Hand-over note, visit to a builder of metal-clad switchboards

They need an indoor withdrawable vacuum circuit breaker, three poles on a racking truck, for an 800 mm cubicle. Volume is 1,200 a year.

**Ratings:** 12 kV, 50 Hz, 630 A; 25 kA for 4 s, 63 kA peak; 42 kV for a minute, 75 kV impulse; IEC 62271-100. Bare live metal in open air stays 120 mm from other phases and earth. Indoors, up to 40 °C.

**Cubicle, fixed:**
- Round contacts of 35 mm, 210 apart and 275 between rows, the lower row 280 above the rails. They must enter at least 15 mm.
- 652 over the wheels; side pockets for 20 x 10 tongues, 680 over both.
- Racking travel 200, by a crank for a 14 mm square, in 25 turns at most.
- A sprung earth contact, 40 long, that must stay connected throughout the travel.
- Shutter rollers at both sides; a 58-pin control plug.
- Above the wheels, the front opening is 650 wide; it reaches 640 above the rails. From 100 up, no gap may admit a 12 mm finger.

**Limits:** 710 deep in the test position, 730 high, 160 kg.

**Operation:** the 220 V control supply gives 1 A at most. Duty is open, 0.3 s, close-open. Contacts part within 40 ms of a trip. It stays closed when the supply fails, and can then be opened from the front with the station's key, a socket for a 10 mm hexagon. Fitters also want to close it by hand with a bar. 10,000 operations with greasing only.

**Safety:** no racking when closed or when the cubicle's earthing switch is on; no closing between positions; no unlatching outside the test position.

The maker builds switchgear, with its own sheet-metal and resin-casting shops. Large blanking dies are out of the question, and fitters set each breaker with hand tools.

The designer's answer:

**Three poles at 210 mm**

The cubicle fixes the contact grid, so I start with the poles. My interrupter has a ceramic 100 mm across with metal end caps of 96. Standing bare at 210 pitch, the caps would be 210 − 96 = 114 mm apart, and the brief wants 120. So each interrupter is cast into an epoxy pole of 150 diameter, with 23 mm of resin round the ceramic. A 2 mm silicone cushion lies between them, so the shrinking resin grips the interrupter only by the head of its fixed stem. The nearest bare parts of two phases are now the tulips: 139 mm apart with the fingers spread by the fixed contacts.

A 63 kA peak tries to blow the contacts apart. With a contact radius of 27 mm and a touching spot of about 0.9, μ0·i²/4π·ln(R/a) gives roughly 1,350 N. I choose 2,400 N. The contact spring starts at about 1,500 N and reaches 2,400 after its wipe. I set the gap to 9 mm and the wipe to 3.5; with the linkage's play and give, the rod travels 13.9.

The smallest copper section is in the flexible band below the moving stem. The band is 40 x 8 = 320 mm², but beside its eye only 2 x 18.4 x 8 = 294, so 630 A is 2.1 A/mm² there. A 25 kA fault for 4 s warms it by about 200 K from a hot start, and by up to 250 K beside the eye. That ends well above the 200 °C that handbooks advise for stressed bare copper, so it stays open: the band needs more foils, their number worked out for that limit, and then it must be tested. The arms are hollow copper bars, 40 outside and 30 inside. Boring them takes about 6 kg off the truck and gives the M12 bolt its way in.

**Where the drive can go**

Between chassis and pole foot there are only 73 mm, and the magnetic actuator I have in mind is 166 high. On top of the poles, which end at 623, it would reach 789 against a limit of 730. So it stands in front of the poles, its 170 mm width across the truck and only 98 over its face plates fore and aft, which keeps the depth down. One actuator turns a 25 mm main shaft, and cranks, links and rockers lift three insulating push rods. Three actuators of this size would need three bays of 200 mm and two walls of 4 between them, 608 in all, where the housing has 584 inside. Smaller ones would fit, but I'd have three to keep in step and no room for the electrics.

A spring-charged mechanism would also do the duty. It brings a motor, gears and latches that wear, and 10,000 operations are wanted with greasing only. I choose permanent magnets, which hold the armature at both ends without current. The closing coil draws 26 A at about 100 V, or 2.6 kW. That would be 12 A from the control supply, which gives 1 A. Two 47 mF capacitors at 100 V store ½ × 0.094 × 100² = 470 J instead, and a 100 W charger fills them.

The linkage makes the magnets' work easier. The armature moves 25 mm for 13.9 of rod, but near the closed end a rod moves only 0.33 mm per millimetre of armature. Three springs of 2,400 N therefore reflect as about 2,400 N; the opening springs and the moving weight add about 400. Two neodymium magnets put about 1.5 T through 4,850 mm² of pole face: B²A/2μ0 = 4,300 N, half as much again as the 2,800 needed. The faces meet flat, hard nickel on hard nickel. At the open end a 3 mm non-magnetic plate weakens the hold, so that a warm coil can still break the armature away.

With no supply, the hexagon key turns an eccentric that pushes the armature 4.5 mm off its face, and the springs finish the stroke. A lever on the main shaft has a socket for the closing bar, behind a plugged slot in the cover.

**Racking without a mistake**

A 20 mm screw with 10 mm lead covers 200 mm in 20 turns. An 8 mm lead would just meet the 25. At 10° the thread is too steep to rely on for holding, so the lock for a closed breaker is a separate pin. The main shaft presses it into one of two holes in a bar fixed to the latching beam. Between the holes the bar stops the pin, and so the closing stroke. The lever only pushes on the pin, so a jammed pin can't hold back a trip.

The cubicle's earthing linkage pushes a slide into a notch in the same bar. Two bolts free the handles only when the tray presses them in, which is the test position. Two pawls hold the screw until both tongues are fully out.

A copper shoe under the tray carries the earth. Its flat is 256 long; 200 of travel plus a 40 mm contact needs 240. Fault current reaches it through four unpainted, tinned bosses between housing and chassis. Flared channels on the housing's sides take the shutter rollers.

**What 1,200 a year allows**

Without large dies, housing, tray and guards are laser-cut and bent, and the housing is welded mostly from 3 to 5 mm mild steel. Of the large sheets, only the front cover gets a form tool, for its raised field. Tulip fingers are another matter: 144 per breaker is 172,800 a year, so they are stamped from copper strip, then tumbled and silvered. Poles, push rods and arm sleeves are epoxy, cast by pressure gelation, with draft and cored-out thick places. Most levers are investment castings with the bore and holes cut afterwards; the drive lever is 42CrMo4 with a hardened slot. Arms, stems and terminals are turned copper.

Welding and casting errors need somewhere to go. Shims fill the space beside the actuator and behind each pole's stay, the gusset that props the pole against the housing wall during a fault.

I buy the bearings (6305 beside the actuator, 6005 outside), the hydraulic damper, capacitors, charger, switches, plug and conduit.

**Order of assembly**

Weld and coat the housing. Fit rockers, levers and main shaft, then what is screwed to the wall from behind. Bolt on the poles, each complete with band and push rod; shim the stays and pin the rods. Slide in the actuator and shim it, then fit the damper. Electrics, guards and conduit follow. The finished chassis is bolted on from below, then sleeves, arms and tulips go on, and the front cover last. Gap and wipe are set at the rods' clevises, where half a turn is 0.9 mm.

**Check against the brief**

- Ratings, withstand and temperature rise: to be tested, once the band has its added foils.
- Air distance: met. 139 mm between tulips; 132 from the spring cup's bare rim to the pole shelf when open.
- Contact grid, wheels, tongues, crank and key: met, as given: 210 x 275 with the lower row 280 above the rails, 652 over the wheels, 680 over the 20 x 10 tongues, a 14 mm square and a 10 mm hexagon. The fingers' contact land begins about 12 mm inside the mouth, so 15 mm of entry reaches it. Whether the contacts enter that far isn't shown: I must ask the buyer where they end.
- Racking: met, 200 mm in 20 turns.
- Earth contact: met over the whole travel, with 16 mm spare.
- Shutter rollers and control plug: provided; to be tested with the cubicle.
- Front opening: met, with gaps of 5 to 9 mm at the sides and 8 on top, too narrow for the 12 mm finger. Through an open window of 33 x 25 mm a fingertip could touch the moving position flag, so a clear polycarbonate pane, 1.5 mm thick, is glued behind it, 3 mm clear of the flag. The cover's sides end 4 mm below the roof, as the cover must lift 3 mm to come off its pins. Ending 18 mm below, they would leave a hole of about 16 x 18 mm at each upper corner; as built, the largest opening there is 5 x 8.5 mm.
- Size: met, against 710 deep and 730 high. 643 deep in the test position and 656 high over the control plug, or about 696 with the plug's lever raised.
- Mass: 125 kg is my estimate, and it may come out near 140. Either is under 160; to be weighed.
- Supply: met, 0.6 A.
- Duty and 40 ms: to be tested. I expect about 87 V left after the sequence and parting within 20 ms.
- Staying closed without supply: met by the calculated hold; to be confirmed by a pull test.
- Opening by key: to be tested. Below 2.5 mm of wipe the cam may not manage it, so the setting matters. Contact wear takes wipe too, so the wear at which a pole must be set again has to be worked out before release.
- Closing by bar: missed. Lever and socket are provided, with the effort to be tested, but the bar also fits in the service position, where a slow closing on to a fault could burst an interrupter, and with the capacitors empty only the key could open it. Before release, the slot needs a shutter that opens only in the test position, tried in both truck positions; its link to the racking has to be worked out. The model still lacks this shutter.
- Interlocks: all four provided; to be tested with the cubicle.
- 10,000 operations: to be tested.

The trade-offs are mine. The hold depends on clean, flat pole faces. Stored energy fades when the supply is lost: the 2.2 kΩ discharge resistor takes the bank under 60 V in 106 s (RC = 207 s), which makes service safe but in time leaves only the key for opening. And each pole needs a fitter's care to set its wipe between 3 and 4 mm.

design.py (build123d, millimetres) builds the pieces and their assembly, and ends with product, the parts list, where each made piece names the folder of its shop programs. Its other words: bodies: what moves as one, the first standing still; joins: how the copies of a body hold; joints: a tree, each at 0 in the pose drawn; stops: copies that meet at the end of a range; loops: pins that close a linkage; couples: gears, screws, belts and cables; followers: pushed along until they touch; rolls: how it runs on the floor; springs: their two ends; order: each copy with the way it comes from, and how far; show: about six seconds of the product at work; along: threaded on before the wire is fixed; yearly: how many are made in a year; spec: the ratings, loads, sizes and flows of such a product; drives: what moves each axis; tools: tool points with their payload; harnesses: wires and cables with their ends, holds and runs, cut to length; fills: oil, gas, sand, potting or vacuum in a vessel, not drawn. Part 1 of 6:

FILE: design.py
"""Indoor withdrawable vacuum circuit breaker, 12 kV, 630 A, 25 kA, with a permanent-magnet drive.

The arms point to -y and the operator stands at +y. It is drawn open, in the test position.
"""
from functools import cache
from itertools import cycle
from math import acos, atan2, cos, degrees, dist, hypot, radians, sin, tan

from build123d import *


SIDES = (-1, 1)

# Poles and arms
POLE_PITCH, ARM_SPACING, LOWER_ARM_Z = 210, 275, 284
POLE_X = (-POLE_PITCH, 0, POLE_PITCH)
ARM_Z = (LOWER_ARM_Z, LOWER_ARM_Z + ARM_SPACING)
POLE_R, POLE_H, CAP_H, CAP_LIP, CAP_SEAT_R = 75, 493, 10, 4.5, 68
RIM_R, RIM_H, CAP_TAB_W, CAP_TAB_L, CAP_WALL = POLE_R + 1, 8.5, 8, 20, 2.5
PAD_W, PAD_Y, PAD_Z = 88, (-76, -50), (122, 483)
RIB_Z, RIB_PITCH, RIB_COUNT, RIB_OFFSET, RIB_R, RIB_T = 14, 21.5, 5, 16, (56, 74), (11, 4.4)  # at root and tip
STAY_Z, STAY_FACE, STAY_RISE, STAY_ROOT_Y, STAY_DRAFT = 423, (32, 30, 4), 45, 65, 1
TERMINAL_D, TERMINAL_Y, TERMINAL_BOLT_L, SPIGOT_R, SPIGOT_L, SPIGOT_BORE_R, ARM_BOSS_L = 44, -88, 55, 38, 12, 24, 18
STAY_SHIM, STAY_HOLE = (30, 2), 14  # they take up the errors of casting and weldment
ROD_ROOM_R, ROD_ROOM_H, INSERT_BOSS_R, GUIDE_WELL_D, CORE_DRAFT, CAP_WELL, CAP_SPIGOT = 65, 214, 12, 58, 0.3, 21, 5
SKIRT_Z, SKIRT_GAP, SKIRT_T, TERMINAL_PROUD = (80, 125), 6.5, 3.5, 2
HEAD_CORE_R, HEAD_CORE_Z, HEAD_CORE_ARC = (38, 65), 417, 240
TERMINAL_END_Y, TONGUE_ROOT_Y, BAND_STEP_Y, ARM_THREAD_L, BAND_THREAD_L = (-28, 24), -52, -60, 24, 17
POLE_BOLTS = [(s * 45, t * 40) for s in SIDES for t in SIDES]
POLE_INSERT, ROD_INSERT, INSERT_LAND, INSERT_THREAD_L = (9, 34), (11, 32), 10, 22  # radius and height
SLEEVE_R, SLEEVE_L, SLEEVE_WALL_AT, SLEEVE_TAPER, SLEEVE_CUFF_AT = 42, 148, 138, (25, 118), 124
SLEEVE_BEAD = (10, 1)  # length and height of the bead round its root
ARM_D, ARM_BORE, ARM_L, ARM_FLOOR, ARM_COLLAR = 40, 30, 170, 13, (48, 5)
ARM_RELIEF, ARM_SHOULDER_D, ARM_BEAD_D, HEEL_PLAY = (24, 0.5), 45, 41, 0.5
SLEEVE_CORD, SLEEVE_SQUEEZE = 4, 0.8  # the O-ring between collar and sleeve
ARM_COLLAR_AT = SLEEVE_WALL_AT + SLEEVE_CORD - SLEEVE_SQUEEZE
TULIP_Y, TULIP_L, TULIP_BORE, TULIP_SEAT_D = -266, 56, 34, 39  # tulip 35: the fixed contact spreads the fingers 0.5 a side
FINGER_PAIRS, FINGER_T, FINGER_LAND, FINGER_WAIST, FINGER_SEAT_R, FINGER_LIFT = 12, 2.5, (11, 18), (24, 9), 27, 0.8
FINGER_SLOT = 2 * FINGER_T + 0.2
GARTER_R, GARTER_D, GARTER_AT = 33, 3.8, (-23, -15, 15, 23)
DISC_AT, DISC_T, DISC_D, DISC_BORE, POST_R, POST_ANGLES = 6.5, 1.5, 64, 38, 23.5, (15, 135, 255)
POST_D, POST_TAIL_D, POST_HEAD_D, POST_HEAD_H = 4, 2.5, 3.8, 1

# Interrupter, heights from its lower face
BOTTLE_Z, BOTTLE_H, CERAMIC_R, CERAMIC_WALL = 343, 184, 50, 6
CUSHION_T, CUSHION_END_T, CUSHION_CORNER = 2, 4, 10
END_CAP_R, END_CAP_H, END_CAP_T, CUP_CORNER, LEDGE_Z = 48, 17, 1.5, 4, 134
# Gap and wipe are drawn with the linkage's play and give in them; a pole is set to a gap of 9 and a wipe of 3.5
CONTACT_D, CONTACT_T, CONTACT_Z, CONTACT_GAP, WIPE = 54, 8, 101, 10, 3.9
STEM_D, STEM_FLATS, STEM_END, STEM_CONE, SHANK_D = 26, 23, -31, (21, 14), 28
NECK_D, NECK_L, HEAD_D, HEAD_Z = 32, 4, 38, 206
BELLOWS_D, BELLOWS_TOP, TONGUE_T, STEM_FLATS_TOP, FIXED_THREAD_L, MOVING_THREAD_L = (34, 48), 56, 18, 25, 41, 28
PILOT_D, PILOT_L, CONTACT_DISH, CONTACT_STOCK, STEM_COLLAR = 12, 3, (20, 1), 0.5, (36, 3)
ARC_SLOTS, ARC_SLOT_W, ARC_SLOT_WAY = 4, 3, ((16, 0), (21, 34), (29, 62))  # radius and angle along a slot
VAPOUR_R, VAPOUR_Z, VAPOUR_BEAD_R, VAPOUR_RIM_R, SHIELD_T = 39, 64, 3, 43.7, 1
END_SHIELD, BELLOWS_SHIELD = (26, 41, 22), (STEM_D / 2 + 0.05, 28, 18)  # radius of the hole, outside radius and height
GUIDE_FLANGE_R, GUIDE_FLANGE_T, GUIDE_L = 25, 3, 20
BAND_Z, BAND_W, BAND_T, FOIL_T, BAND_SCREWS = 278, 40, 8, 0.05, [(s * 10, -39) for s in SIDES]
LOOP_Y, LOOP_R, BAND_EYE, BAND_CHEEK = 27, 12, 30, (36, 12)
CLAMP_D, CLAMP_H, CLAMP_EAR_X, CLAMP_EAR_R, CLAMP_EAR_T, CLAMP_PIN_D, CLAMP_GRIP = 36, 16, 46, 6, 5, 6, 0.03
CLAMP_Z = BAND_Z + 2 * LOOP_R + BAND_T

# Push rod, heights from its lower face
ROD_PIN_Z, CLEVIS_REACH, CLEVIS_W, CLEVIS_SHOULDER, CLEVIS_STUD_L = 80, 30, 23, 22, 25
ROD_Z = ROD_PIN_Z + CLEVIS_REACH
ROD_R, ROD_WALL, SHED_R, SHED_Z, SHED_T, ROD_HOLE = 16, 6, 40, (28, 44, 60), (7, 3.4), 44
CUP_Z, CUP_H, CUP_R, CUP_FOOT_R, CUP_FLOOR, RETAINER_T, PLUNGER_T = 65, 77, 22, 8, 5.5, 10, 6
INSERT_FLATS, INSERT_FLATS_L, INSERT_KNURL = 19, 6, (18, 28)
CUP_BORE, RETAINER_D, RETAINER_PITCH, RELIEF_W, SPANNER_HOLES = 37, 40, 1.5, 3, [(0, -14), (0, 14)]
PLUNGER_NECK, PLUNGER_FLATS, PLUNGER_STUD_L, PLUNGER_THREAD_L = 20, 17, 39, 31
CONTACT_SPRING_L = CUP_H - CUP_FLOOR - RETAINER_T - PLUNGER_T
SPRING_SEAT_Z = ROD_Z + CUP_Z + CUP_FLOOR
PLUNGER_Z = SPRING_SEAT_Z + CONTACT_SPRING_L

# Housing
SIDE_X, PLATE_T, PANEL_T = 295, 3, 1.5
INNER_X = SIDE_X - PLATE_T
REAR_Y, KNEE_Y, WALL_Y, SIDE_FRONT_Y, FRONT_Y = -90, 93, 145, 294, 312
STAY_Y = WALL_Y - STAY_SHIM[1]
BASE_Z, SHELF_Z, KNEE_Z, SEAM_Z, ROOF_Z = 52, 120, 272, 481, 507
WALL_LEAN = degrees(atan2(WALL_Y - KNEE_Y, KNEE_Z - SHELF_Z))
VENT_W, VENT_Z = 5.5, (466.5, 487)  # end of the slot, and the hole over it
HOOD_DEPTH, HOOD_L, HOOD_TOP_Z = 14, 163, 337
HOOD_X, HOOD_EAR_X, HOOD_SCREW_X, HOOD_SCREW_Z = 76, 98, 88, 328
HOOD_SCREW_V, HOOD_EARS, HATCH = -120, (-158, -2), ((0, -62), 120, 90, 10)  # up the leaning wall from its knee
FOOT_T, FOOT_W, FOOT_TAPER_Y = 5, (31, 46), (80, 190)  # narrow beside the poles' bolts, wide under the drive
FOOT_Z = BASE_Z + FOOT_T
WINDOW_W, WINDOW_H, WINDOW_Z = 110, 19, 88.5
LIFT_AT, LIFT_D, SPARE_HOLE = (168, 472), 34, (185, 391)
CLIP_SCREW, EARTH_STUD = (173, 423), (157, 277)
PARTITION_X, PARTITION_T, PARTITION_Y, PARTITION_FOOT_Y, PARTITION_STEP_Z = 100, 4, 290, (205, 280), 110
HEEL_L, ARCH, CABLE_WINDOW = 150, (150, 112), ((191, 450), 62, 80, 12)  # of the partitions
WEB_X, WEB_Y, WEB_Z, WEB_HOLE = 24, (-40, 96), (60, 101), 20
SILL_X, SILL_Y, SILL_Z, FOOT_BOSS, GLAND_D = 288, 262, 80, (24, 16, 15), 32
CHASSIS_BOLTS = [(s * 276, y) for s in SIDES for y in (-48, 210)]  # next to the axles
COVER_X, FIELD_X, FIELD_Z, FIELD_RISE = 293, 186, (60, 490), 8
FIELD_RUN, COVER_R, COVER_TOP_Y, COVER_SIDE_Y, COVER_SIDE_Z = 14, 4.5, 288, SIDE_FRONT_Y + 1, 500  # the sides clear the roof as the cover is lifted off its pins
FIELD_Y, COVER_Z = FRONT_Y + FIELD_RISE, ROOF_Z + PANEL_T
FASCIA_T = 0.5
FASCIA_Y = FIELD_Y + FASCIA_T
COVER_SCREWS = [(s * 275, 68) for s in SIDES]
COVER_PINS, COVER_STUD = [(s * 120, 296) for s in SIDES], (-245, 385)
BUTTON_AT, FLAG_AT, COUNTER_AT, SLOT_AT, RATING_Z = (-119, 246), (53, 161), (-30, 152), (120, 226), 360.5
SLOT_W, SLOT_L, KEY_OFFSET, KEY_TRAVEL = 26, 145, 15, 3
FLAG_WINDOW, COUNTER_WINDOW, KEY_HOLE_D, RATING_SIZE, RATING_T = (33, 25), (26, 8), 28, (168, 68), 0.5
PANE_LAP, PANE_T = 6, 1.5
SNAP_WALL, SNAP_PLAY, SNAP_BARB, SNAP_L, SNAP_LEGS, SNAP_SLIT = 1.2, 0.05, 0.35, 1.6, 8, 2.5  # hole caps and slot plug
BARRIER_X, BARRIER_Y, BARRIER_SLOT, BARRIER_SCREWS = 320, 245, 7, [(213, 114), (213, 415)]
BARRIER_ENDS_Y, BARRIER_Z, BARRIER_MAST, BARRIER_FOOT_TOP = (200, 293), (54, 631), (288, 512), 497
BARRIER_CROPS, WHEEL_NOTCH = ((17, 17), (26, 20)), (312, 80)  # corners cut off its foot, below and above
SHIELD_X, SHIELD_Z, SHIELD_FOOT_Y, SHIELD_LIP_Y, SHIELD_SCREW_X, SHIELD_SCREW_Z = 316, 636, 222, 215, 299, (525, 619)
PUSHER_T, PUSHER_X, PUSHER_Y, PUSHER_Z, PUSHER_NOTCH = 2, (-312, -260), 322, (513, 632), (275, 524)  # the plug lock bracket
PUSHER_TOP_Y, PUSHER_TAB_X, PUSHER_TAB_Y, PUSHER_TAB_H = 285, (-292, -268), 328, 13
SHIELD_FOOT_SCREWS = [(x, 231) for x in (-198, 0, 198)]
BRACKET_Y, BRACKET_Z, BRACKET_H, BRACKET_W, BRACKET_T = (-134, 43), 119.5, 76, 28, 2.5
BRACKET_HOLE_Y, BRACKET_HOLE_Z, FLARE_X, FLARE_H = (-47, 23), 16, 8, 16
ELBOW_AT, CONDUIT_Z, CONDUIT_D, CONDUIT_PITCH = (172, 280), 527.5, 34, 5.5
PLUG_AT, PLUG_TILT, PLUG_GLAND_Z, PLUG_LEVER_TURN = (-85, 281, 593), 2.5, 14.5, 45

# Chassis
SHEET_T, TRAY_Z, TRAY_FRONT_Y, RAIL_Z, RAIL_W = 2.5, 5, 278, 47, 52
SIDE_SCREWS, AXLE_HOLE, RAIL_EDGE_Z = [(211, 25), (32, 25)], 10.2, 13
REAR_HOLES = {12: [(s * 152, 27.5) for s in SIDES], 7: [(s * x, 25) for s in SIDES for x in (178, 198)], 4.5: [(-245, 38)]}  # by diameter
REAR_NOTCHES = [(-17, 17, 10.5), (43, 70, 15)]  # from, to, top
FLOOR_Z, RAIL_X = TRAY_Z + SHEET_T, SIDE_X + PLATE_T
WHEEL_Y, WHEEL_Z, TREAD_D, TRACK_X = (-67, 250), 22, 36, 326
SCREW_Z, SCREW_D, SCREW_ROOT, LEAD, RACK_TRAVEL, SCREW_TIP_Y = 25, 20, 16, 10, 200, -110
NUT_L, NUT_SECTION, NUT_SCREW_X, COLLAR_L, THRUST_L, COLLAR_PIN_D = 30, (54, 30, 2), 20, 12, 9.5, 6
COLLAR_D, COLLAR_BORE, COLLAR_HUB, THRUST_D, THRUST_BORE = 30, SCREW_ROOT - 0.1, (25, 12), 28, SCREW_D + 0.05
FLANK, ROOT_W, NUT_ROOT_W, THREAD_PLAY, THREAD_L, RUN_OUT = 15, 4.4, 4.6, 0.2, RACK_TRAVEL + NUT_L + 2, 12
SQUARE, SQUARE_Y, SQUARE_SPIN = 14, (337, 347), 30
NUT_Y = TRAY_FRONT_Y - SHEET_T - NUT_L
THREAD_Y = NUT_Y - RACK_TRAVEL
COLLAR_Y = THREAD_Y - COLLAR_L / 2
COLLAR_PIN_Y = COLLAR_Y - (COLLAR_L + COLLAR_HUB[1]) / 2
BEAM_H, BRIDGE_Y, BRIDGE_X, BRIDGE_HOLE_X, SOCKET_SCREW_X = 44, 326, (125, 150), -58, 31
SOCKET_R, SOCKET_H, SOCKET_FLANGE_T, SOCKET_BORE_R = 20, 22, 8, 13
SOCKET_PAD, SOCKET_PAD_T, STOP_SLEEVE = (82, 33, 3), 8, (21, 28)
THRUST_Y, THRUST_ROOM = BRIDGE_Y - SHEET_T + 1 + THRUST_L / 2, THRUST_L + 2.2 - SHEET_T
LATCH_Y, LATCH_X, LATCH_TRAVEL, HANDLE_X = 296, (166, 340), 15, (188, 272)
LATCH_W, LATCH_T, HANDLE_D, HANDLE_BEND_R, HANDLE_LEG, HANDLE_REACH, HANDLE_RISE = 20, 10, 8, 10, 19, 44, 7
RETURN_SPRING_L, HANDLE_THREAD_L, LATCH_STUD_L, LATCH_ROD_D, LATCH_ROD_L = 46, 11, 9, 8, 56
BOLT_X, BOLT_D, BOLT_L, BOLT_HEAD, BOLT_GATE_D, BOLT_TRAVEL = 106.5, 14, 30, (18, 2), 9.5, 6
LATCH_BLOCK, BOLT_BORE, LATCH_ROD_BORE = (25, 20, 20), BOLT_D + 0.2, LATCH_ROD_D + 0.3
BOLT_SPRING_Y = (TRAY_FRONT_Y + BOLT_HEAD[1], FRONT_Y - SHEET_T - LATCH_BLOCK[1])
PAWL_T, PAWL_PLAY, PAWL_TIP, PAWL_HEAD_X, PAWL_PRONG = 6, 0.3, (10.5, 7), (19, 27), (52.5, 4)
PAWL_Y, KEYWAY = LATCH_Y + (LATCH_T + PAWL_T) / 2 + PAWL_PLAY, (8, 4, 16)  # width, depth and length of the lead screw's two keyways
PAWL_TRAVEL, PAWL_SLOT = PAWL_TIP[0] - SCREW_D / 2 + KEYWAY[1], (11.5, PAWL_TIP[1] + 2 * PAWL_PLAY)
AXLE_D, AXLE_STUD_L, AXLE_TIP_L, AXLE_FLATS, WHEEL_BORE, WHEEL_HUB_L = 14, 19, 5, 6, 16, 23
BAR_X, BAR_W, BAR_T, BAR_END_Y, GUIDE_Y, GUIDE_SCREW = 70, 25, 6, -78.5, 133, 22
PAWL_SPRING_X = (PAWL_HEAD_X[1], BAR_X - BAR_W / 2)
GUIDE_W, GUIDE_DEPTH, GUIDE_H, GUIDE_WALL = 56, 40, 32, 3.5
TRAY_RIB_X, TRAY_RIB_Z, TRAY_RIB_RAMP_Y, TRAY_RIB_HOLE, LOCK_PLATE_L, BAR_PLAY = (-87, -29, 29), (15, 38), 25, 9, 40, 0.5
SWITCH_X, SWITCH_Y, SWITCH_SCREW, SWITCH_TRAVEL = 44, (COLLAR_Y, COLLAR_Y + RACK_TRAVEL), 15, 2
TONGUE_Y, CROSS_SLOT_W, CROSS_SLOT_Z = (-8, 22), 6, (18, 37.5)
SLIDE_T, SLIDE_TRAVEL, NOSE_Y, SPINE_X, PRONG_Y = 3, 8, (235, 255), -220, 85
SLIDE_POSTS, ABUTMENT_SCREW = [(-236, 7), (-160, 245)], 10
POST_SPIGOT_D, SLIDE_STUD_L, SLIDE_SLOT, SLIDE_SHOULDER_D, SLIDE_PLAY = 11, 12, (1.6, 2), 8, 1
ABUTMENT_X = SPINE_X + RETURN_SPRING_L + 6
SHOE_X, SHOE_SCREW_Y, TRAY_STUD, STOP_BOLT_Z = 160, (-50, 50, 150), (-37, 29), 29
SHOE_Y, SHOE_W, SHOE_T, SHOE_RAMP = (-84, 184), 40, 4, (6, 1.5)

# Drive
SHAFT, SHAFT_D, PIVOT, PIVOT_D = (168, 170), 25, (74, 86), 16
BEARING_D, BEARING_W, MAIN_BEARING_D, MAIN_BEARING_W, BEARING_IN, SEAT_GRIP = 47, 12, 62, 17, 2, 0.02  # 6005 and 6305
BOSS, MAIN_BOSS, MAIN_BOSS_X, SHAFT_SHIM = (60, 16), (76, 26), 111, (32, 1)
MAIN_BEARING_IN, BORE_CLIP_T, BORE_CLIP_GROOVE = 7, 2, (65, 2.15)  # DIN 472 62 x 2
SHAFT_HOLE, PIVOT_HOLE = BEARING_D + 1, PIVOT_D + 2
HUB_D, HUB_L, HUB_BORE, HUB_PIN_D, LEVER_T, PIN_D, LINK_T = 40, 24, SHAFT_D + 0.04, 8, 12, 10, 5
PIN_HEAD, PIN_ROOT_R, PIN_TIP, PIN_PLAY, PIN_SLOT_W = 2, 0.5, 3, 0.05, PIN_D + 0.1
BUSH_D, PIVOT_PLAY = 20, 0.1  # pressing a rocker's bush in takes half of the play
WEB_PLAY = 1.5  # beside the welded webs
CRANK_R, ROCKER_R, LINK_L = 50, 62, 48
DRIVE_PIN, STROKE = (236, 150), 25
ACTUATOR_Y = DRIVE_PIN[0]
YOKE_Z, YOKE_X, YOKE_H, YOKE_LEG, YOKE_DEPTH, ARMATURE_X = 208, 85, 166, 28, 90, 28
REST_T, BLOCK_LEDGE_X, BLOCK_LEDGE_H, UPPER_BUSH_IN = 3, ARMATURE_X + 4, 7, 3
ARMATURE_H = YOKE_H - STROKE - 2 * YOKE_LEG - REST_T
ACTUATOR_Z, ROOM_X, ROOM_Z = YOKE_Z + YOKE_H / 2, YOKE_X - YOKE_LEG, YOKE_H / 2 - YOKE_LEG
COIL_H, MAGNET_T, MAGNET_H, INNER_YOKE_H, LINER_T, LINER_W, LINER_Y = 32, 14, 42, 44, 0.5, 30, 25
BOND, ARMATURE_PLAY, MAGNET_SEAT, BOBBIN_BED, BOBBIN_PLAY = 0.1, 0.6, 1, 0.2, 0.5  # a glue line; the play is for each side
MAGNET_X, INNER_YOKE_X = ROOM_X + MAGNET_SEAT - BOND - MAGNET_T, ARMATURE_X + ARMATURE_PLAY + LINER_T + BOND
COIL_Z = ROOM_Z - BOBBIN_BED - COIL_H / 2  # a bobbin has 1 of play between the yokes until it is bedded in resin
FACE_T, FACE_FLANGE_Y, FACE_LUG_X, FACE_LUG_H, MOUNT_SHIM_T = 4, 13, (45, 27), 58, 1.5
FACE_X = PARTITION_X - MOUNT_SHIM_T
COIL_EYE = (2 * ARMATURE_X + 6, YOKE_DEPTH + 5, 4)
COIL_BUILD, BOBBIN_T, CHEEK_T, CHEEK_RIM_T, LEAD_SLOT_X = 24, 2, 2.4, 1.3, -20
TIE_X, BLOCK_TIE_X, TIE_Z = YOKE_X - YOKE_LEG / 2, 20, ROOM_Z + YOKE_LEG / 2
TIES = [(s * x, t * TIE_Z) for s in SIDES for x in (BLOCK_TIE_X, TIE_X) for t in SIDES]
MOUNT_Y, MOUNT_Z = 25, (-31, 54)
LOWER_BUSH, UPPER_BUSH, ROD_PLAY, ROD_THREAD, ARMATURE_HOLE, TIE_HOLE = (20, 23, 20), (10, 12, 15), 0.06, (38, 68), 12.1, 8.4
DAMPER_D, DAMPER_PITCH, DAMPER_L, DAMPER_NUT, DAMPER_BUTTON, DAMPER_ROD_D = 25, 1.5, 70, (32, 8), (12, 8), 8
DAMPER_Z, DAMPER_OUT, DAMPER_TRAVEL, DAMPER_SEAT_Z, DAMPER_CHANNEL = 139, 9, 7, 118, (58, 34)
TRIP_Z, TRIP_TURN = 412, 90
TRIP_D, TRIP_PLAY, TRIP_HEX, CAM_CENTRE, CAM_R, CAM_Y, CAM_GAP = 12, 0.2, (10, 16), (3, 3), 18, (-8, 30), 1.5
TRIP_END_PLAY = 0.5  # at each clip, for the laminated yoke and the two rolled plates between them
TAPPET_HEAD, TAPPET_SHANK, TAPPET_GRIP = (11.5, 4), (6, 10), 0.02
TAPPET_Z = TRIP_Z + CAM_CENTRE[1] - CAM_R - CAM_GAP - STROKE - TAPPET_HEAD[1]
CAM_TOP_Z = TRIP_Z + CAM_CENTRE[1] + CAM_R
CAM_SWITCH_Z = CAM_TOP_Z + SWITCH_X - COLLAR_D / 2
TRIP_WIRE, TRIP_PITCH, TRIP_LEG, TRIP_COIL_R, TRIP_COIL_Y = 1.6, 2, 25, 7.5, (267, 279)
CAM_PIN, CAM_PIN_D, CAM_SLOT_W, TRIP_SPRING_PIN = (9, 12.3), 8, 10, (-20, 11.3)  # the spring pin's free end is up to 8.8 across
FLAG_R, FLAG_W, FLAG_WALL, FLAG_SPAN = 146, 38, 3, (-32, 4)
HAND_LEVER_ANGLE, HAND_LEVER_L, HAND_LEVER_T, HAND_SOCKET, HAND_SOCKET_R = 10, 130, 14, (16, 55), 14
LOCK_LUG_Z, LOCK_LUG_W, LOCK_LUG_T, LOCK_PIN_D, LOCK_TIP_D, LOCK_TIP_L, LOCK_CLIP_DROP = 114, 26, 6, 14, 10, 20, 13
SPRING_LEVER_X, SPRING_X, SPRING_R, SPRING_BAR_Z, THIN_LEVER_T = 150, 167, 60, 66, 6
SPRING_D, SPRING_WIRE, SPRING_BAR_D, SPRING_POST_D = 22, 3, 12, 8
AUX_AXIS, AUX_R, AUX_ANGLE, AUX_LEVER_R, AUX_SCREW_X = (176, 303), 25, -16, 40, (-229, -173)

# Electrics
CASE_AT, CASE_W, CASE_H, CASE_DEPTH, CASE_STUD_X, CASE_STUD_L = (-195, 393), 160, 120, 48, 82, 10
BOARD_W, BOARD_H, BOARD_T, BOARD_CORNER, STANDOFF_H = 150, 105, 1.6, 2, 12
BOARD_HOLES = [(s * 69, t * 46) for s in SIDES for t in SIDES]
LID_W, LID_SCREW_AT, SOCKETS, SOCKET_PEGS = 88, 38, [(-60, 28), (-60, -26), (65, 14), (67, -35)], (6.2, 5.2)
INPUTS, OUTPUTS, PANEL_24V = ("TEST", "SERVICE", "CLOSED", "OPEN", "CAM_HOME", "CLOSE_KEY", "TRIP_KEY"), ("COUNT", "LAMP"), "+24V_ISO"
SUPPLY_PINS, COIL_PINS = ["+100V", "GND"], ["+100V"] * 4 + ["OPEN_COIL"] * 2 + ["CLOSE_COIL"] * 2
SIGNAL_PINS = (*INPUTS, *OUTPUTS, *[PANEL_24V] * 7)
REMOTE_NETS = ("READY_A", "READY_B", "REMOTE_CLOSE", "REMOTE_COM", "REMOTE_TRIP")
COIL_OHMS, PULSE_AMPS, PULSE_DUTY = 2.25, 45, 0.06 / 15  # on average 60 ms of pulse in 15 s at most
RMS_AMPS = round(PULSE_AMPS * PULSE_DUTY**0.5, 1)
CHARGER_Z, CHARGER_SIZE, CHARGER_SCREWS = 466, (160, 30, 55), [(s * 50, 455) for s in SIDES]
DECK_Z, DECK_Y, DECK_T, APRON_Z, APRON_X, CAPACITORS = 310, 252, 2, 250, 140, [(150, 197), (238, 197)]
DIN_AT, DIN_L, DIN_SCREW, END_CLAMP_W = (214, 274), 144, 50, 8
COUNTER_BACK_Y, COUNTER_SCREW, COUNTER_FOOT_Y, COUNTER_H = 272, 8, 252, 24
CAN_R, CAN_H, CAN_POSTS, CAN_POST_H = 38.45, 143, 31.7, 6
CAN_TOP = CAN_H + CAN_POST_H
CAN_DISC_T, CAN_COLLAR_D, CAN_NUT, CAN_LINK_W, CAN_LINK_T = 2, 16, (19, 10, 30, 2), 12, 2  # the nut's flats, height, flange and its thickness
CAN_Z, BLEEDER_SIZE, BLEEDER_LUG_T = DECK_Z + CAN_DISC_T, (40, 10, 12), 0.8
GUARD_X, GUARD_Y, GUARD_Z, GUARD_T, GUARD_SCREWS = 262, 230, 490, 2, [(241, 463), (241, 477)]
BANK_FUSE_AT, BANK_FUSE_SIZE, BANK_FUSE_SCREW, BANK_FUSE_FOOT_T = (266, 470), (44, 16, 26), 14, 2
CHARGER_STEP, CHARGER_OUT, CHARGER_IN, ENTRY_PITCH = (65, 23), 12, -10, 7.5
TERMINALS, TERMINAL_PITCH, ENTRY_AT, ENTRY_D = 24, 5.2, 24, 3.5
WAFERS, WAFER_PITCH, WAFER_X, WAFER_Y, WAFER_Z = 9, 10, -96.5, 28, 9
SWITCH_H, SWITCH_ENTRY_Y, BLOCK_W, BLOCK_ENTRY_AT = 28, -12, 28, 30
FUSE_AT, FUSE_L, FUSE_PITCH, FUSE_ENTRY_AT, FUSE_SCREW, FUSE_FOOT_T = (262, 420), 24, 10, 8, 21, 3
EDGING_T, EDGING_LIP = 1, 3
LACING_AT, LACING_D, LACING_L, CLIP_LOOP, CLIP_BORE, TIE_MOUNT_H = (194, 242), 10, 138, (14, 6.9), 9.8, 4.5
ROOF_RUN_Y, SILL_RUN_Y, SIDE_RUN_Y, TRAY_RUN_Z, EARTH_RUN = 215, 294, 270, 27, (-125, 215)
TAB_W, TAB_T, TAB_REACH, TAB_H = 6.3, 0.8, 9, 10  # blade terminal 6.3 x 0.8


def polar(centre, radius, angle):
    return centre[0] + radius * cos(radians(angle)), centre[1] + radius * sin(radians(angle))


def heading(a, b):
    return degrees(atan2(b[1] - a[1], b[0] - a[0]))


# The linkage in the open position, as (y, z)
ROCKER_ANGLE = heading((0, ROD_PIN_Z), PIVOT)
ROCKER_PIN = polar(PIVOT, ROCKER_R, ROCKER_ANGLE)
CRANK_SPAN = dist(SHAFT, ROCKER_PIN)
CRANK_ANGLE = heading(SHAFT, ROCKER_PIN) - degrees(acos((CRANK_R**2 + CRANK_SPAN**2 - LINK_L**2) / (2 * CRANK_R * CRANK_SPAN)))
CRANK_PIN = polar(SHAFT, CRANK_R, CRANK_ANGLE)
AUX_PINS = (polar(SHAFT, AUX_LEVER_R, 0), polar(AUX_AXIS, AUX_R, AUX_ANGLE))
SPRING_Y = SHAFT[0] + SPRING_R
OPENING_SPRING_Z = (SPRING_BAR_Z - (SPRING_BAR_D + SPRING_WIRE) / 2, SHAFT[1] + (SPRING_POST_D + SPRING_WIRE) / 2)  # its hooks go round bar and post

# ---------------------------------------------------------------- sketches and features
CUT, KEEP, DRAFT, COUNTERSINK = Mode.SUBTRACT, Mode.INTERSECT, 0.6, 0.3
PITCH = {3: 0.5, 4: 0.7, 5: 0.8, 6: 1, 8: 1.25, 10: 1.5, 12: 1.75}
TAP_DRILL = {3: 2.5, 4: 3.3, 5: 4.2, 6: 5, 8: 6.8, 10: 8.5, 12: 10.2}
CLEAR = {3: 3.4, 4: 4.5, 5: 5.5, 6: 6.6, 8: 9, 10: 11, 12: 13}  # ISO 273


def outline(*corners):
    """A closed sketch through corners (u, v), or (u, v, fillet radius)."""
    area = sum(a[0] * b[1] - b[0] * a[1] for a, b in zip(corners, corners[1:] + corners[:1]))
    with BuildSketch() as sketch:
        Polygon(*[c[:2] for c in (corners if area > 0 else corners[::-1])], align=None)
        for u, v, radius in (c for c in corners if len(c) > 2):
            fillet(sketch.vertices().sort_by_distance((u, v, 0))[0], radius)
    return sketch.sketch


def rectangle(u0, u1, v0, v1, radius=0):
    return outline(*[(u, v, radius) if radius else (u, v) for u, v in ((u0, v0), (u1, v0), (u1, v1), (u0, v1))])


def window(centre, width, height, radius=0):
    return rectangle(centre[0] - width / 2, centre[0] + width / 2, centre[1] - height / 2, centre[1] + height / 2, radius)


def circles(d, *centres):
    with BuildSketch() as sketch:
        with Locations(*(centres or [(0, 0)])):
            Circle(d / 2)
    return sketch.sketch


def slits(count, pitch, width, height):
    with BuildSketch() as sketch:
        with GridLocations(pitch, 0, count, 1):
            Rectangle(width, height)
    return sketch.sketch


def hexagon(across_flats):
    with BuildSketch() as sketch:
        RegularPolygon(across_flats / 2, 6, major_radius=False)
    return sketch.sketch


def slot(a, b, width):
    with BuildSketch() as sketch:
        with Locations(((a[0] + b[0]) / 2, (a[1] + b[1]) / 2)):
            SlotCenterToCenter(dist(a, b), width, rotation=heading(a, b))
    return sketch.sketch


def arm(hub_r, tip_r, length, angle):
    """A lever's arm: hub and tip circles with their tangents."""
    tip, flank = polar((0, 0), length, angle), degrees(acos((hub_r - tip_r) / length))
    hub_arc = [polar((0, 0), hub_r, angle + a) for a in (flank, 180, -flank)]
    tip_arc = [polar(tip, tip_r, angle + a) for a in (-flank, 0, flank)]
    with BuildSketch() as sketch:
        with BuildLine():
            ThreePointArc(*hub_arc)
            Line(hub_arc[2], tip_arc[0])
            ThreePointArc(*tip_arc)
            Line(tip_arc[2], hub_arc[0])
        make_face()
    return sketch.sketch


def folded(t, *line, radius=None):
    """The section of a bent sheet whose metal lies to the left of the line. The inside radius is t unless given."""
    radius = radius or t
    ways = [(Vector(b) - Vector(a)).normalized() for a, b in zip(line, line[1:])]
    near, far = [], []
    for point, before, after in zip(line, ways[:1] + ways, ways + ways[-1:]):
        mitre = (before + after) * (t / (1 + before.dot(after)))
        bend = before.cross(after).Z
        radii = [(), ()] if abs(bend) < 1e-6 else [(radius + t,), (radius,)][:: 1 if bend > 0 else -1]
        near.append((*point, *radii[0]))
        far.append((point[0] - mitre.Y, point[1] + mitre.X, *radii[1]))
    return outline(*near, *far[::-1])


def pad(sketch, axis, start, end, mode=Mode.ADD):
    """Extrudes a sketch along an axis. Its u, v are y, z for X; x, z for Y; x, y for Z."""
    plane, way = {"X": (Plane.YZ.offset(start), (1, 0, 0)), "Y": (Plane.XZ.offset(-start), (0, 1, 0)), "Z": (Plane.XY.offset(start), (0, 0, 1))}[axis]
    extrude(plane.location * sketch, amount=end - start, dir=way, mode=mode)


def drill(d, axis, start, end, *centres):
    pad(circles(d, *centres), axis, start, end, CUT)


def turn(sketch, mode=Mode.ADD, place=Location()):
    """Revolves a sketch of (radius, height) about the z axis of place."""
    revolve(place * Plane.XZ.location * sketch, Axis.Z.located(place), mode=mode)


def at(x=0, y=0, z=0, way="+Z", spin=0):
    """A place whose z axis points the given way. Lying down, a piece keeps its y axis upward."""
    z_dir, x_dir = {"+Z": ((0, 0, 1), (1, 0, 0)), "-Z": ((0, 0, -1), (1, 0, 0)), "+X": ((1, 0, 0), (0, 1, 0)),
                    "-X": ((-1, 0, 0), (0, -1, 0)), "+Y": ((0, 1, 0), (-1, 0, 0)), "-Y": ((0, -1, 0), (1, 0, 0))}[way]
    return Plane((x, y, z), x_dir, z_dir).location * Rot(0, 0, spin)


def tapped(d, length, *mouths, point=140):
    """Blind threads along the z axis of each mouth; the tap drill goes three pitches further."""
    r, core, floor = d / 2, TAP_DRILL[d] / 2, length + 3 * PITCH[d]
    for mouth in mouths:
        turn(outline((0, 0), (r + COUNTERSINK, 0), (r, COUNTERSINK), (r, length), (core, length), (core, floor), (0, floor + core / tan(radians(point / 2)))), CUT, mouth)


# ---------------------------------------------------------------- standard parts
ACROSS_FLATS = {5: 8, 6: 10, 8: 13, 10: 16, 12: 18}
NUT_H = {5: 4.7, 6: 5.2, 8: 6.8, 10: 8.4, 12: 6}  # ISO 4032; M12 is the thin ISO 4035
WASHER = {5: (5.3, 10, 1), 6: (6.4, 12, 1.6), 8: (8.4, 16, 1.6), 10: (10.5, 20, 2), 12: (13, 24, 2.5)}
WASHER_T = {d: sizes[2] for d, sizes in WASHER.items()}
CONICAL = {6: (6.4, 14, 1.5), 8: (8.4, 18, 2), 10: (10.5, 23, 2.5), 12: (13, 29, 3)}  # DIN 6796, pressed flat
CONICAL_T = {d: sizes[2] for d, sizes in CONICAL.items()}
SERRATED = {5: (5.3, 9, 1), 6: (6.4, 12, 1.2), 8: (8.4, 13, 1.2), 10: (10.5, 16, 1.5)}  # they lock, and bite through paint
SERRATED_T = {d: sizes[2] for d, sizes in SERRATED.items()}
LOCK_NUT_H = {5: 6.2, 6: 7, 8: 9.2, 10: 11.4}  # ISO 7040
CLINCH = {3: (4.2, 6.3, 1.5), 5: (6.4, 8.7, 2), 6: (8.75, 11, 4)}  # hole, body, height
WELD_NUT = (10.5, 14, 6.5)  # hole, across flats, height
STUD_FLANGE_T = 0.8
E_CLIP = {4: (9, 0.7), 8: (16, 1), 9: (18.5, 1.1), 12: (23, 1.3)}


@cache
def make_ring(bore, outside, length):
    """Washers, plain bushes, bearing rings, and the room of a coil spring or bellows."""
    with BuildPart() as p:
        turn(rectangle(bore / 2, outside / 2, 0, length))
    return p.part


def make_conical_washer(d):
    return make_ring(*CONICAL[d])


def make_serrated_washer(d):
    return make_ring(*SERRATED[d])


def make_washer(d):
    return make_ring(*WASHER[d])


def shank(d, length):
    turn(outline((0, 0), (d / 2, 0), (d / 2, 0.5 - length), (d / 2 - 0.5, -length), (0, -length)))


def hexagon_head(flats, height):
    pad(hexagon(flats), "Z", 0, height)
    edge, corner, drop = 0.48 * flats, 0.6 * flats, 0.07 * flats
    turn(outline((0, 0), (edge, 0), (corner, drop), (corner, height - drop), (edge, height), (0, height)), KEEP)


@cache
def make_cap_screw(d, length):
    head, key = {5: (8.5, 4), 6: (10, 5), 8: (13, 6), 10: (16, 8), 12: (18, 10)}[d]
    with BuildPart() as p:
        turn(outline((0, 0), (head / 2, 0), (head / 2, 0.9 * d), (head / 2 - 0.1 * d, d), (0, d)))
        pad(hexagon(key), "Z", 0.45 * d, d, CUT)
        shank(d, length)
    return p.part


@cache
def make_hex_bolt(d, length):
    with BuildPart() as p:
        hexagon_head(ACROSS_FLATS[d], {5: 3.5, 6: 4, 8: 5.3, 10: 6.4}[d])
        shank(d, length)
    return p.part


@cache
def make_pan_screw(d, length):
    head, height = {3: (5.6, 2.4), 4: (8, 3.1), 5: (9.5, 3.7), 6: (12, 4.6)}[d]
    with BuildPart() as p:
        turn(outline((0, 0), (head / 2, 0), (head / 2, height, 0.55 * height), (0, height)))
        pad(window((0, 0), d, d / 5), "Z", height / 2, height, CUT)
        pad(window((0, 0), d / 5, d), "Z", height / 2, height, CUT)
        shank(d, length)
    return p.part


@cache
def make_nut(d):
    with BuildPart() as p:
        hexagon_head(ACROSS_FLATS[d], NUT_H[d])
        drill(d, "Z", 0, NUT_H[d])
    return p.part


@cache
def make_lock_nut(d):
    flats = ACROSS_FLATS[d]
    with BuildPart() as p:
        hexagon_head(flats, NUT_H[d])
        turn(outline((0, NUT_H[d]), (0.47 * flats, NUT_H[d]), (0.4 * flats, LOCK_NUT_H[d]), (0, LOCK_NUT_H[d])))
        drill(d, "Z", 0, LOCK_NUT_H[d])
    return p.part


def make_weld_nut():  # DIN 929 M8
    hole, flats, height = WELD_NUT
    with BuildPart() as p:
        pad(hexagon(flats), "Z", 0, height)
        pad(circles(hole - 0.1), "Z", -0.9, 0)
        drill(8, "Z", -0.9, height)
    return p.part


@cache
def make_clinch_nut(d):
    hole, body, height = CLINCH[d]
    with BuildPart() as p:
        turn(outline((d / 2, -0.9), (hole / 2, -0.9), (hole / 2, 0), (body / 2, 0), (body / 2, height), (d / 2, height)))
    return p.part


@cache
def make_clinch_stud(d, length):
    with BuildPart() as p:
        turn(outline((0, 0), (d / 2, 0), (d / 2, length - d / 10), (0.4 * d, length), (0, length)))
    return p.part


@cache
def make_weld_stud(d, length):
    with BuildPart() as p:
        turn(outline((0, 0), (d / 2 + 0.75, 0), (d / 2 + 0.75, STUD_FLANGE_T), (d / 2, STUD_FLANGE_T), (d / 2, length - d / 10), (0.4 * d, length), (0, length)))
    return p.part


@cache
def make_spring_pin(d, length):
    bore = d / 2 - {3: 0.6, 4: 0.8, 5: 1, 6: 1.2, 8: 1.5}[d]
    with BuildPart() as p:
        turn(outline((bore, 0), (0.45 * d, 0), (d / 2, 0.2 * d), (d / 2, length - 0.2 * d), (0.45 * d, length), (bore, length)))
        pad(rectangle(0, d, -0.25, 0.25), "Z", 0, length, CUT)
    return p.part


@cache
def make_e_clip(groove):
    outside, t = E_CLIP[groove]
    with BuildPart() as p:
        turn(rectangle(groove / 2, outside / 2, 0, t))
        pad(rectangle(0, outside, -0.42 * groove, 0.42 * groove), "Z", 0, t, CUT)
    return p.part


def clip_groove(groove, start, way=1):
    """The groove of a DIN 6799 clip, from start along way."""
    turn(rectangle(groove / 2, groove, start, start + way * (E_CLIP[groove][1] + 0.05)), CUT)


# ---------------------------------------------------------------- housing; its sheets share the truck's datum
def side_plate_blank():
    pad(outline((REAR_Y, FOOT_Z), (SIDE_FRONT_Y, FOOT_Z), (SIDE_FRONT_Y, ROOF_Z), (WALL_Y, ROOF_Z, 6), (WALL_Y, KNEE_Z, 3),
                (KNEE_Y, SHELF_Z, 3), (REAR_Y, SHELF_Z, 6)), "X", 0, PLATE_T)
    drill(LIFT_D, "X", 0, PLATE_T, LIFT_AT)
    drill(SHAFT_HOLE, "X", 0, PLATE_T, SHAFT)
    drill(PIVOT_HOLE, "X", 0, PLATE_T, PIVOT)
    drill(CLINCH[6][0], "X", 0, PLATE_T, *BARRIER_SCREWS)
    drill(CLEAR[8], "X", 0, PLATE_T, *[(y, BRACKET_Z - BRACKET_HOLE_Z) for y in BRACKET_HOLE_Y])


def make_right_side_plate():
    with BuildPart() as p:
        side_plate_blank()
        drill(CLEAR[5], "X", 0, PLATE_T, CLIP_SCREW)
        drill(CLEAR[6], "X", 0, PLATE_T, EARTH_STUD)
    return p.part


def make_left_side_plate():
    with BuildPart() as p:
        side_plate_blank()
        drill(CLEAR[5], "X", 0, PLATE_T, SPARE_HOLE)
    return p.part


LEANING_WALL = at(0, WALL_Y, KNEE_Z, "-Y") * Rot(-WALL_LEAN, 0, 0)
HOOD_SCREWS = [place for s in SIDES for place in (at(s * HOOD_SCREW_X, WALL_Y, HOOD_SCREW_Z, "-Y"), LEANING_WALL * Pos(s * HOOD_SCREW_X, HOOD_SCREW_V))]


def make_pole_shelf():
    """Apron, shelf and the drive housing's rear wall, folded from one sheet."""
    wall = (WALL_Y, WALL_Y + PLATE_T)
    with BuildPart() as p:
        pad(folded(PLATE_T, (WALL_Y, SEAM_Z), (WALL_Y, KNEE_Z), (KNEE_Y, SHELF_Z), (REAR_Y, SHELF_Z), (REAR_Y, BASE_Z)), "X", -INNER_X, INNER_X)
        for x in POLE_X:
            pad(window((x, WINDOW_Z), WINDOW_W, WINDOW_H), "Y", REAR_Y, REAR_Y + PLATE_T, CUT)
            drill(ROD_HOLE, "Z", SHELF_Z - PLATE_T, SHELF_Z, (x, 0))
            drill(CLEAR[10], "Z", SHELF_Z - PLATE_T, SHELF_Z, *[(x + u, v) for u, v in POLE_BOLTS])
            drill(STAY_HOLE, "Y", *wall, (x, STAY_Z))
            pad(slot((x, VENT_Z[0]), (x, SEAM_Z), VENT_W), "Y", *wall, CUT)
        drill(CLEAR[5], "Y", *wall, *CHARGER_SCREWS, *[(x, AUX_AXIS[1]) for x in AUX_SCREW_X])
        extrude(LEANING_WALL * window(*HATCH), -PLATE_T, mode=CUT)  # to grease the drive lever's pins
        for place in HOOD_SCREWS:
            extrude(place * circles(CLINCH[5][0]), -PLATE_T, mode=CUT)
    return p.part


def make_hatch_hood():
    """Shuts the hatch behind the middle pole. It is drawn on the leaning wall, and its top lies on the upright wall."""
    t, web = PANEL_T, HOOD_X - 2 * PANEL_T - 0.5
    brow, top = (HOOD_DEPTH / tan(radians(WALL_LEAN)), HOOD_DEPTH), polar((0, 0), HOOD_TOP_Z - KNEE_Z, WALL_LEAN)
    flank = [(HOOD_X - t, HOOD_DEPTH), (HOOD_X - t, 0), (HOOD_EAR_X, 0)]
    with BuildPart() as p:
        pad(folded(t, *[(-x, z) for x, z in flank[::-1]], *flank), "Y", *HOOD_EARS)
        pad(folded(t, (-HOOD_L, HOOD_DEPTH), brow, top), "X", -web, web)
        extrude(Rot(WALL_LEAN, 0, 0) * window((0, HOOD_SCREW_Z - KNEE_Z), 2 * HOOD_EAR_X, 2 * (HOOD_TOP_Z - HOOD_SCREW_Z), 3), t)
        for place in HOOD_SCREWS:
            extrude(LEANING_WALL.inverse() * place * circles(CLEAR[5]), t, mode=CUT)
    return p.part


def make_roof():
    with BuildPart() as p:
        pad(folded(PLATE_T, (FRONT_Y - 5, ROOF_Z), (WALL_Y, ROOF_Z), (WALL_Y, SEAM_Z)), "X", -INNER_X, INNER_X)
        drill(GLAND_D + 0.5, "Z", ROOF_Z - PLATE_T, ROOF_Z, ELBOW_AT)  # gland hole M32
        drill(CLINCH[5][0], "Z", ROOF_Z - PLATE_T, ROOF_Z, *SHIELD_FOOT_SCREWS)
        drill(6.2, "Z", ROOF_Z - PLATE_T, ROOF_Z, *COVER_PINS)
        drill(VENT_W, "Y", WALL_Y, WALL_Y + PLATE_T, *[(x, VENT_Z[1]) for x in POLE_X])
    return p.part


def make_foot():
    rear, (narrow, wide) = REAR_Y + PLATE_T, (SIDE_X - width for width in FOOT_W)
    with BuildPart() as p:
        pad(outline((SIDE_X, rear), (narrow, rear), (narrow, FOOT_TAPER_Y[0]), (wide, FOOT_TAPER_Y[1]), (wide, SIDE_FRONT_Y), (SIDE_X, SIDE_FRONT_Y)),
            "Z", -FOOT_T / 2, FOOT_T / 2)
        drill(FOOT_BOSS[1] + 0.2, "Z", -FOOT_T, FOOT_T, *CHASSIS_BOLTS[2:])
    return p.part


def make_foot_boss():
    """Kept free of paint and tinned: its face on the chassis rail earths the housing for a fault current."""
    flange, spigot, shoulder, height = FOOT_BOSS[0] / 2, FOOT_BOSS[1] / 2, BASE_Z - RAIL_Z, FOOT_BOSS[2]
    with BuildPart() as p:
        turn(outline((0, 0), (flange - 0.5, 0), (flange, 0.5), (flange, shoulder), (spigot, shoulder), (spigot, height - 1), (spigot - 1, height), (0, height)))
        drill(10, "Z", 0, height)
        chamfer(p.edges().filter_by(GeomType.CIRCLE).group_by(SortBy.RADIUS)[0], COUNTERSINK)
    return p.part


def make_sill():
    face = FRONT_Y - PANEL_T
    with BuildPart() as p:
        pad(folded(SHEET_T, (SILL_Y, FOOT_Z), (face, FOOT_Z), (face, SILL_Z)), "X", -SILL_X, SILL_X)
        drill(CLINCH[6][0], "Y", face - SHEET_T, face, *COVER_SCREWS)
    return p.part


def make_partition():
    wall, slope = WALL_Y + PLATE_T, heading((WALL_Y, KNEE_Z), (KNEE_Y, SHELF_Z))
    knee = (wall, KNEE_Z + PLATE_T * tan(radians(slope + 90) / 2))
    heel, bottom, top = polar(knee, HEEL_L, slope), FOOT_Z + SHEET_T, ROOF_Z - PLATE_T
    with BuildPart() as p:
        pad(outline(heel, (heel[0] + 8, ARCH[1]), (*ARCH, 10), *[(y, bottom) for y in PARTITION_FOOT_Y], (PARTITION_FOOT_Y[1], PARTITION_STEP_Z - 10, 5),
                    (PARTITION_Y, PARTITION_STEP_Z), (PARTITION_Y, top), (wall + 6, top), (wall, top - 6), (*knee, 6)), "X", 0, PARTITION_T)
        drill(MAIN_BOSS[0] + 0.2, "X", 0, PARTITION_T, SHAFT)
        drill(CLEAR[8], "X", 0, PARTITION_T, *[(ACTUATOR_Y + s * MOUNT_Y, ACTUATOR_Z + z) for s in SIDES for z in MOUNT_Z])
        drill(4, "X", 0, PARTITION_T, *[(COUNTER_FOOT_Y, COUNTER_AT[1] + s * COUNTER_SCREW) for s in SIDES], *[(FUSE_AT[0], FUSE_AT[1] + s * FUSE_SCREW) for s in SIDES],
              *[(BANK_FUSE_AT[0], BANK_FUSE_AT[1] + s * BANK_FUSE_SCREW) for s in SIDES], *GUARD_SCREWS)
        pad(window(*CABLE_WINDOW), "X", 0, PARTITION_T, CUT)  # cable way
    return p.part

def make_shelf_web():
    rear, front, top, half = REAR_Y + PLATE_T, WEB_Y[1], SHELF_Z - PLATE_T, PARTITION_T / 2
    with BuildPart() as p:
        pad(outline((rear, WEB_Z[1]), *[(y, WEB_Z[0], 10) for y in WEB_Y], (front, top - 9), (front - 7, top), (rear + 5, top), (rear, top - 5)), "X", -half, half)
        drill(PIVOT_D, "X", -PARTITION_T, PARTITION_T, PIVOT)
        drill(WEB_HOLE, "X", -PARTITION_T, PARTITION_T, (0, ROD_PIN_Z))  # way in for the rod's pin
    return p.part


def bearing_seat(bearing_d, depth, boss_d, length):
    outside, seat, shoulder, floor = boss_d / 2, (bearing_d - SEAT_GRIP) / 2, bearing_d / 2 - 2.5, -depth
    turn(outline((shoulder, -length), (outside - 1, -length), (outside, 1 - length), (outside, 0), (seat + BEARING_IN, 0), (seat, -BEARING_IN), (seat, floor), (shoulder, floor)))


def make_bearing_boss():
    with BuildPart() as p:
        bearing_seat(BEARING_D, BEARING_W + BEARING_IN, *BOSS)
    return p.part


def make_partition_boss():
    """Passes through the partition. The bearings beside the actuator carry most of its pull, and are of the heavy series."""
    with BuildPart() as p:
        bearing_seat(MAIN_BEARING_D, MAIN_BEARING_W + MAIN_BEARING_IN, *MAIN_BOSS)
        drill(BORE_CLIP_GROOVE[0], "Z", -MAIN_BEARING_IN, BORE_CLIP_GROOVE[1] - MAIN_BEARING_IN)
    return p.part


def make_spring_bar():
    with BuildPart() as p:
        pad(circles(SPRING_BAR_D), "Z", 0, INNER_X - PARTITION_X - PARTITION_T)
    return p.part


def make_damper_bridge():
    """A channel between the partitions, under the drive lever."""
    half, depth = DAMPER_CHANNEL[0] / 2, DAMPER_CHANNEL[1]
    with BuildPart() as p:
        pad(folded(PARTITION_T, (half, -depth), (half, 0), (-half, 0), (-half, -depth)), "X", -PARTITION_X, PARTITION_X)
        drill(DAMPER_D + 0.5, "Z", -PARTITION_T, 0)
    return p.part


def make_lacing_bar():
    """Stands on the deck; the control cable is tied to it."""
    with BuildPart() as p:
        pad(circles(LACING_D), "Z", 0, LACING_L)
    return p.part


def make_interlock_lug():
    root, half = BAR_X - PARTITION_X, LOCK_LUG_W / 2
    with BuildPart() as p:
        pad(outline((root, -half), (half, -half, 5), (half, half, 5), (root, half)), "Z", 0, LOCK_LUG_T)
        drill(LOCK_PIN_D + 0.3, "Z", 0, LOCK_LUG_T)
    return p.part


def make_capacitor_deck():
    with BuildPart() as p:
        pad(folded(DECK_T, (DECK_Y, APRON_Z), (DECK_Y, DECK_Z), (WALL_Y + PLATE_T, DECK_Z)), "X", PARTITION_X + PARTITION_T, INNER_X)
        pad(rectangle(PARTITION_X, APRON_X, DECK_Y - 6, DECK_Y), "Z", APRON_Z, DECK_Z, CUT)  # room for the hand lever
        drill(CAN_COLLAR_D + 0.3, "Z", DECK_Z - DECK_T, DECK_Z, *CAPACITORS)
        drill(CLINCH[5][0], "Y", DECK_Y - DECK_T, DECK_Y, *[(DIN_AT[0] + s * DIN_SCREW, DIN_AT[1]) for s in SIDES])
    return p.part


def make_cover_pin():
    """Welded into the roof from below; the cover's top flange hooks over it."""
    head, r, tip = 5, 3, PLATE_T + 2.5
    with BuildPart() as p:
        turn(outline((0, -3), (head, -3), (head, 0), (r, 0), (r, tip - 0.8), (r - 0.8, tip), (0, tip)))
    return p.part


def snap_section(hole, grip, flange):
    """Half of a cap whose bead snaps behind a sheet."""
    r, bead, rim, tip = hole / 2 - SNAP_PLAY, hole / 2 + SNAP_BARB, hole / 2 + flange, -grip - SNAP_L
    return outline((0, 0), (r - 0.9, 0, 0.5), (r - 0.8, tip), (r - 0.2, tip), (bead, -grip - 0.4), (bead, -grip), (r, -grip), (r, 0), (rim, 0), (rim, SNAP_WALL, 0.6),
                   (0, SNAP_WALL))


def make_hole_cap(hole):
    """Its skirt is slit into legs that spring in."""
    depth = PLATE_T + SNAP_L
    with BuildSketch(Plane.XY.offset(-depth)) as gaps:
        with PolarLocations(hole / 2, SNAP_LEGS):
            Rectangle(4, SNAP_SLIT * hole / PIVOT_HOLE)
    with BuildPart() as p:
        turn(snap_section(hole, PLATE_T, 2))
        extrude(gaps.sketch, depth, taper=1, mode=CUT)
    return p.part


# ---------------------------------------------------------------- covers and guards
def front_openings(start, end, slot_w=SLOT_W):
    drill(KEY_HOLE_D, "Y", start, end, (0, TRIP_Z))
    drill(22.5, "Y", start, end, BUTTON_AT)  # 22 mm hole
    pad(window(FLAG_AT, *FLAG_WINDOW, 1), "Y", start, end, CUT)
    pad(window(COUNTER_AT, *COUNTER_WINDOW, 1), "Y", start, end, CUT)
    pad(slot(*[(SLOT_AT[0], SLOT_AT[1] + s * (SLOT_L - SLOT_W) / 2) for s in SIDES], slot_w), "Y", start, end, CUT)
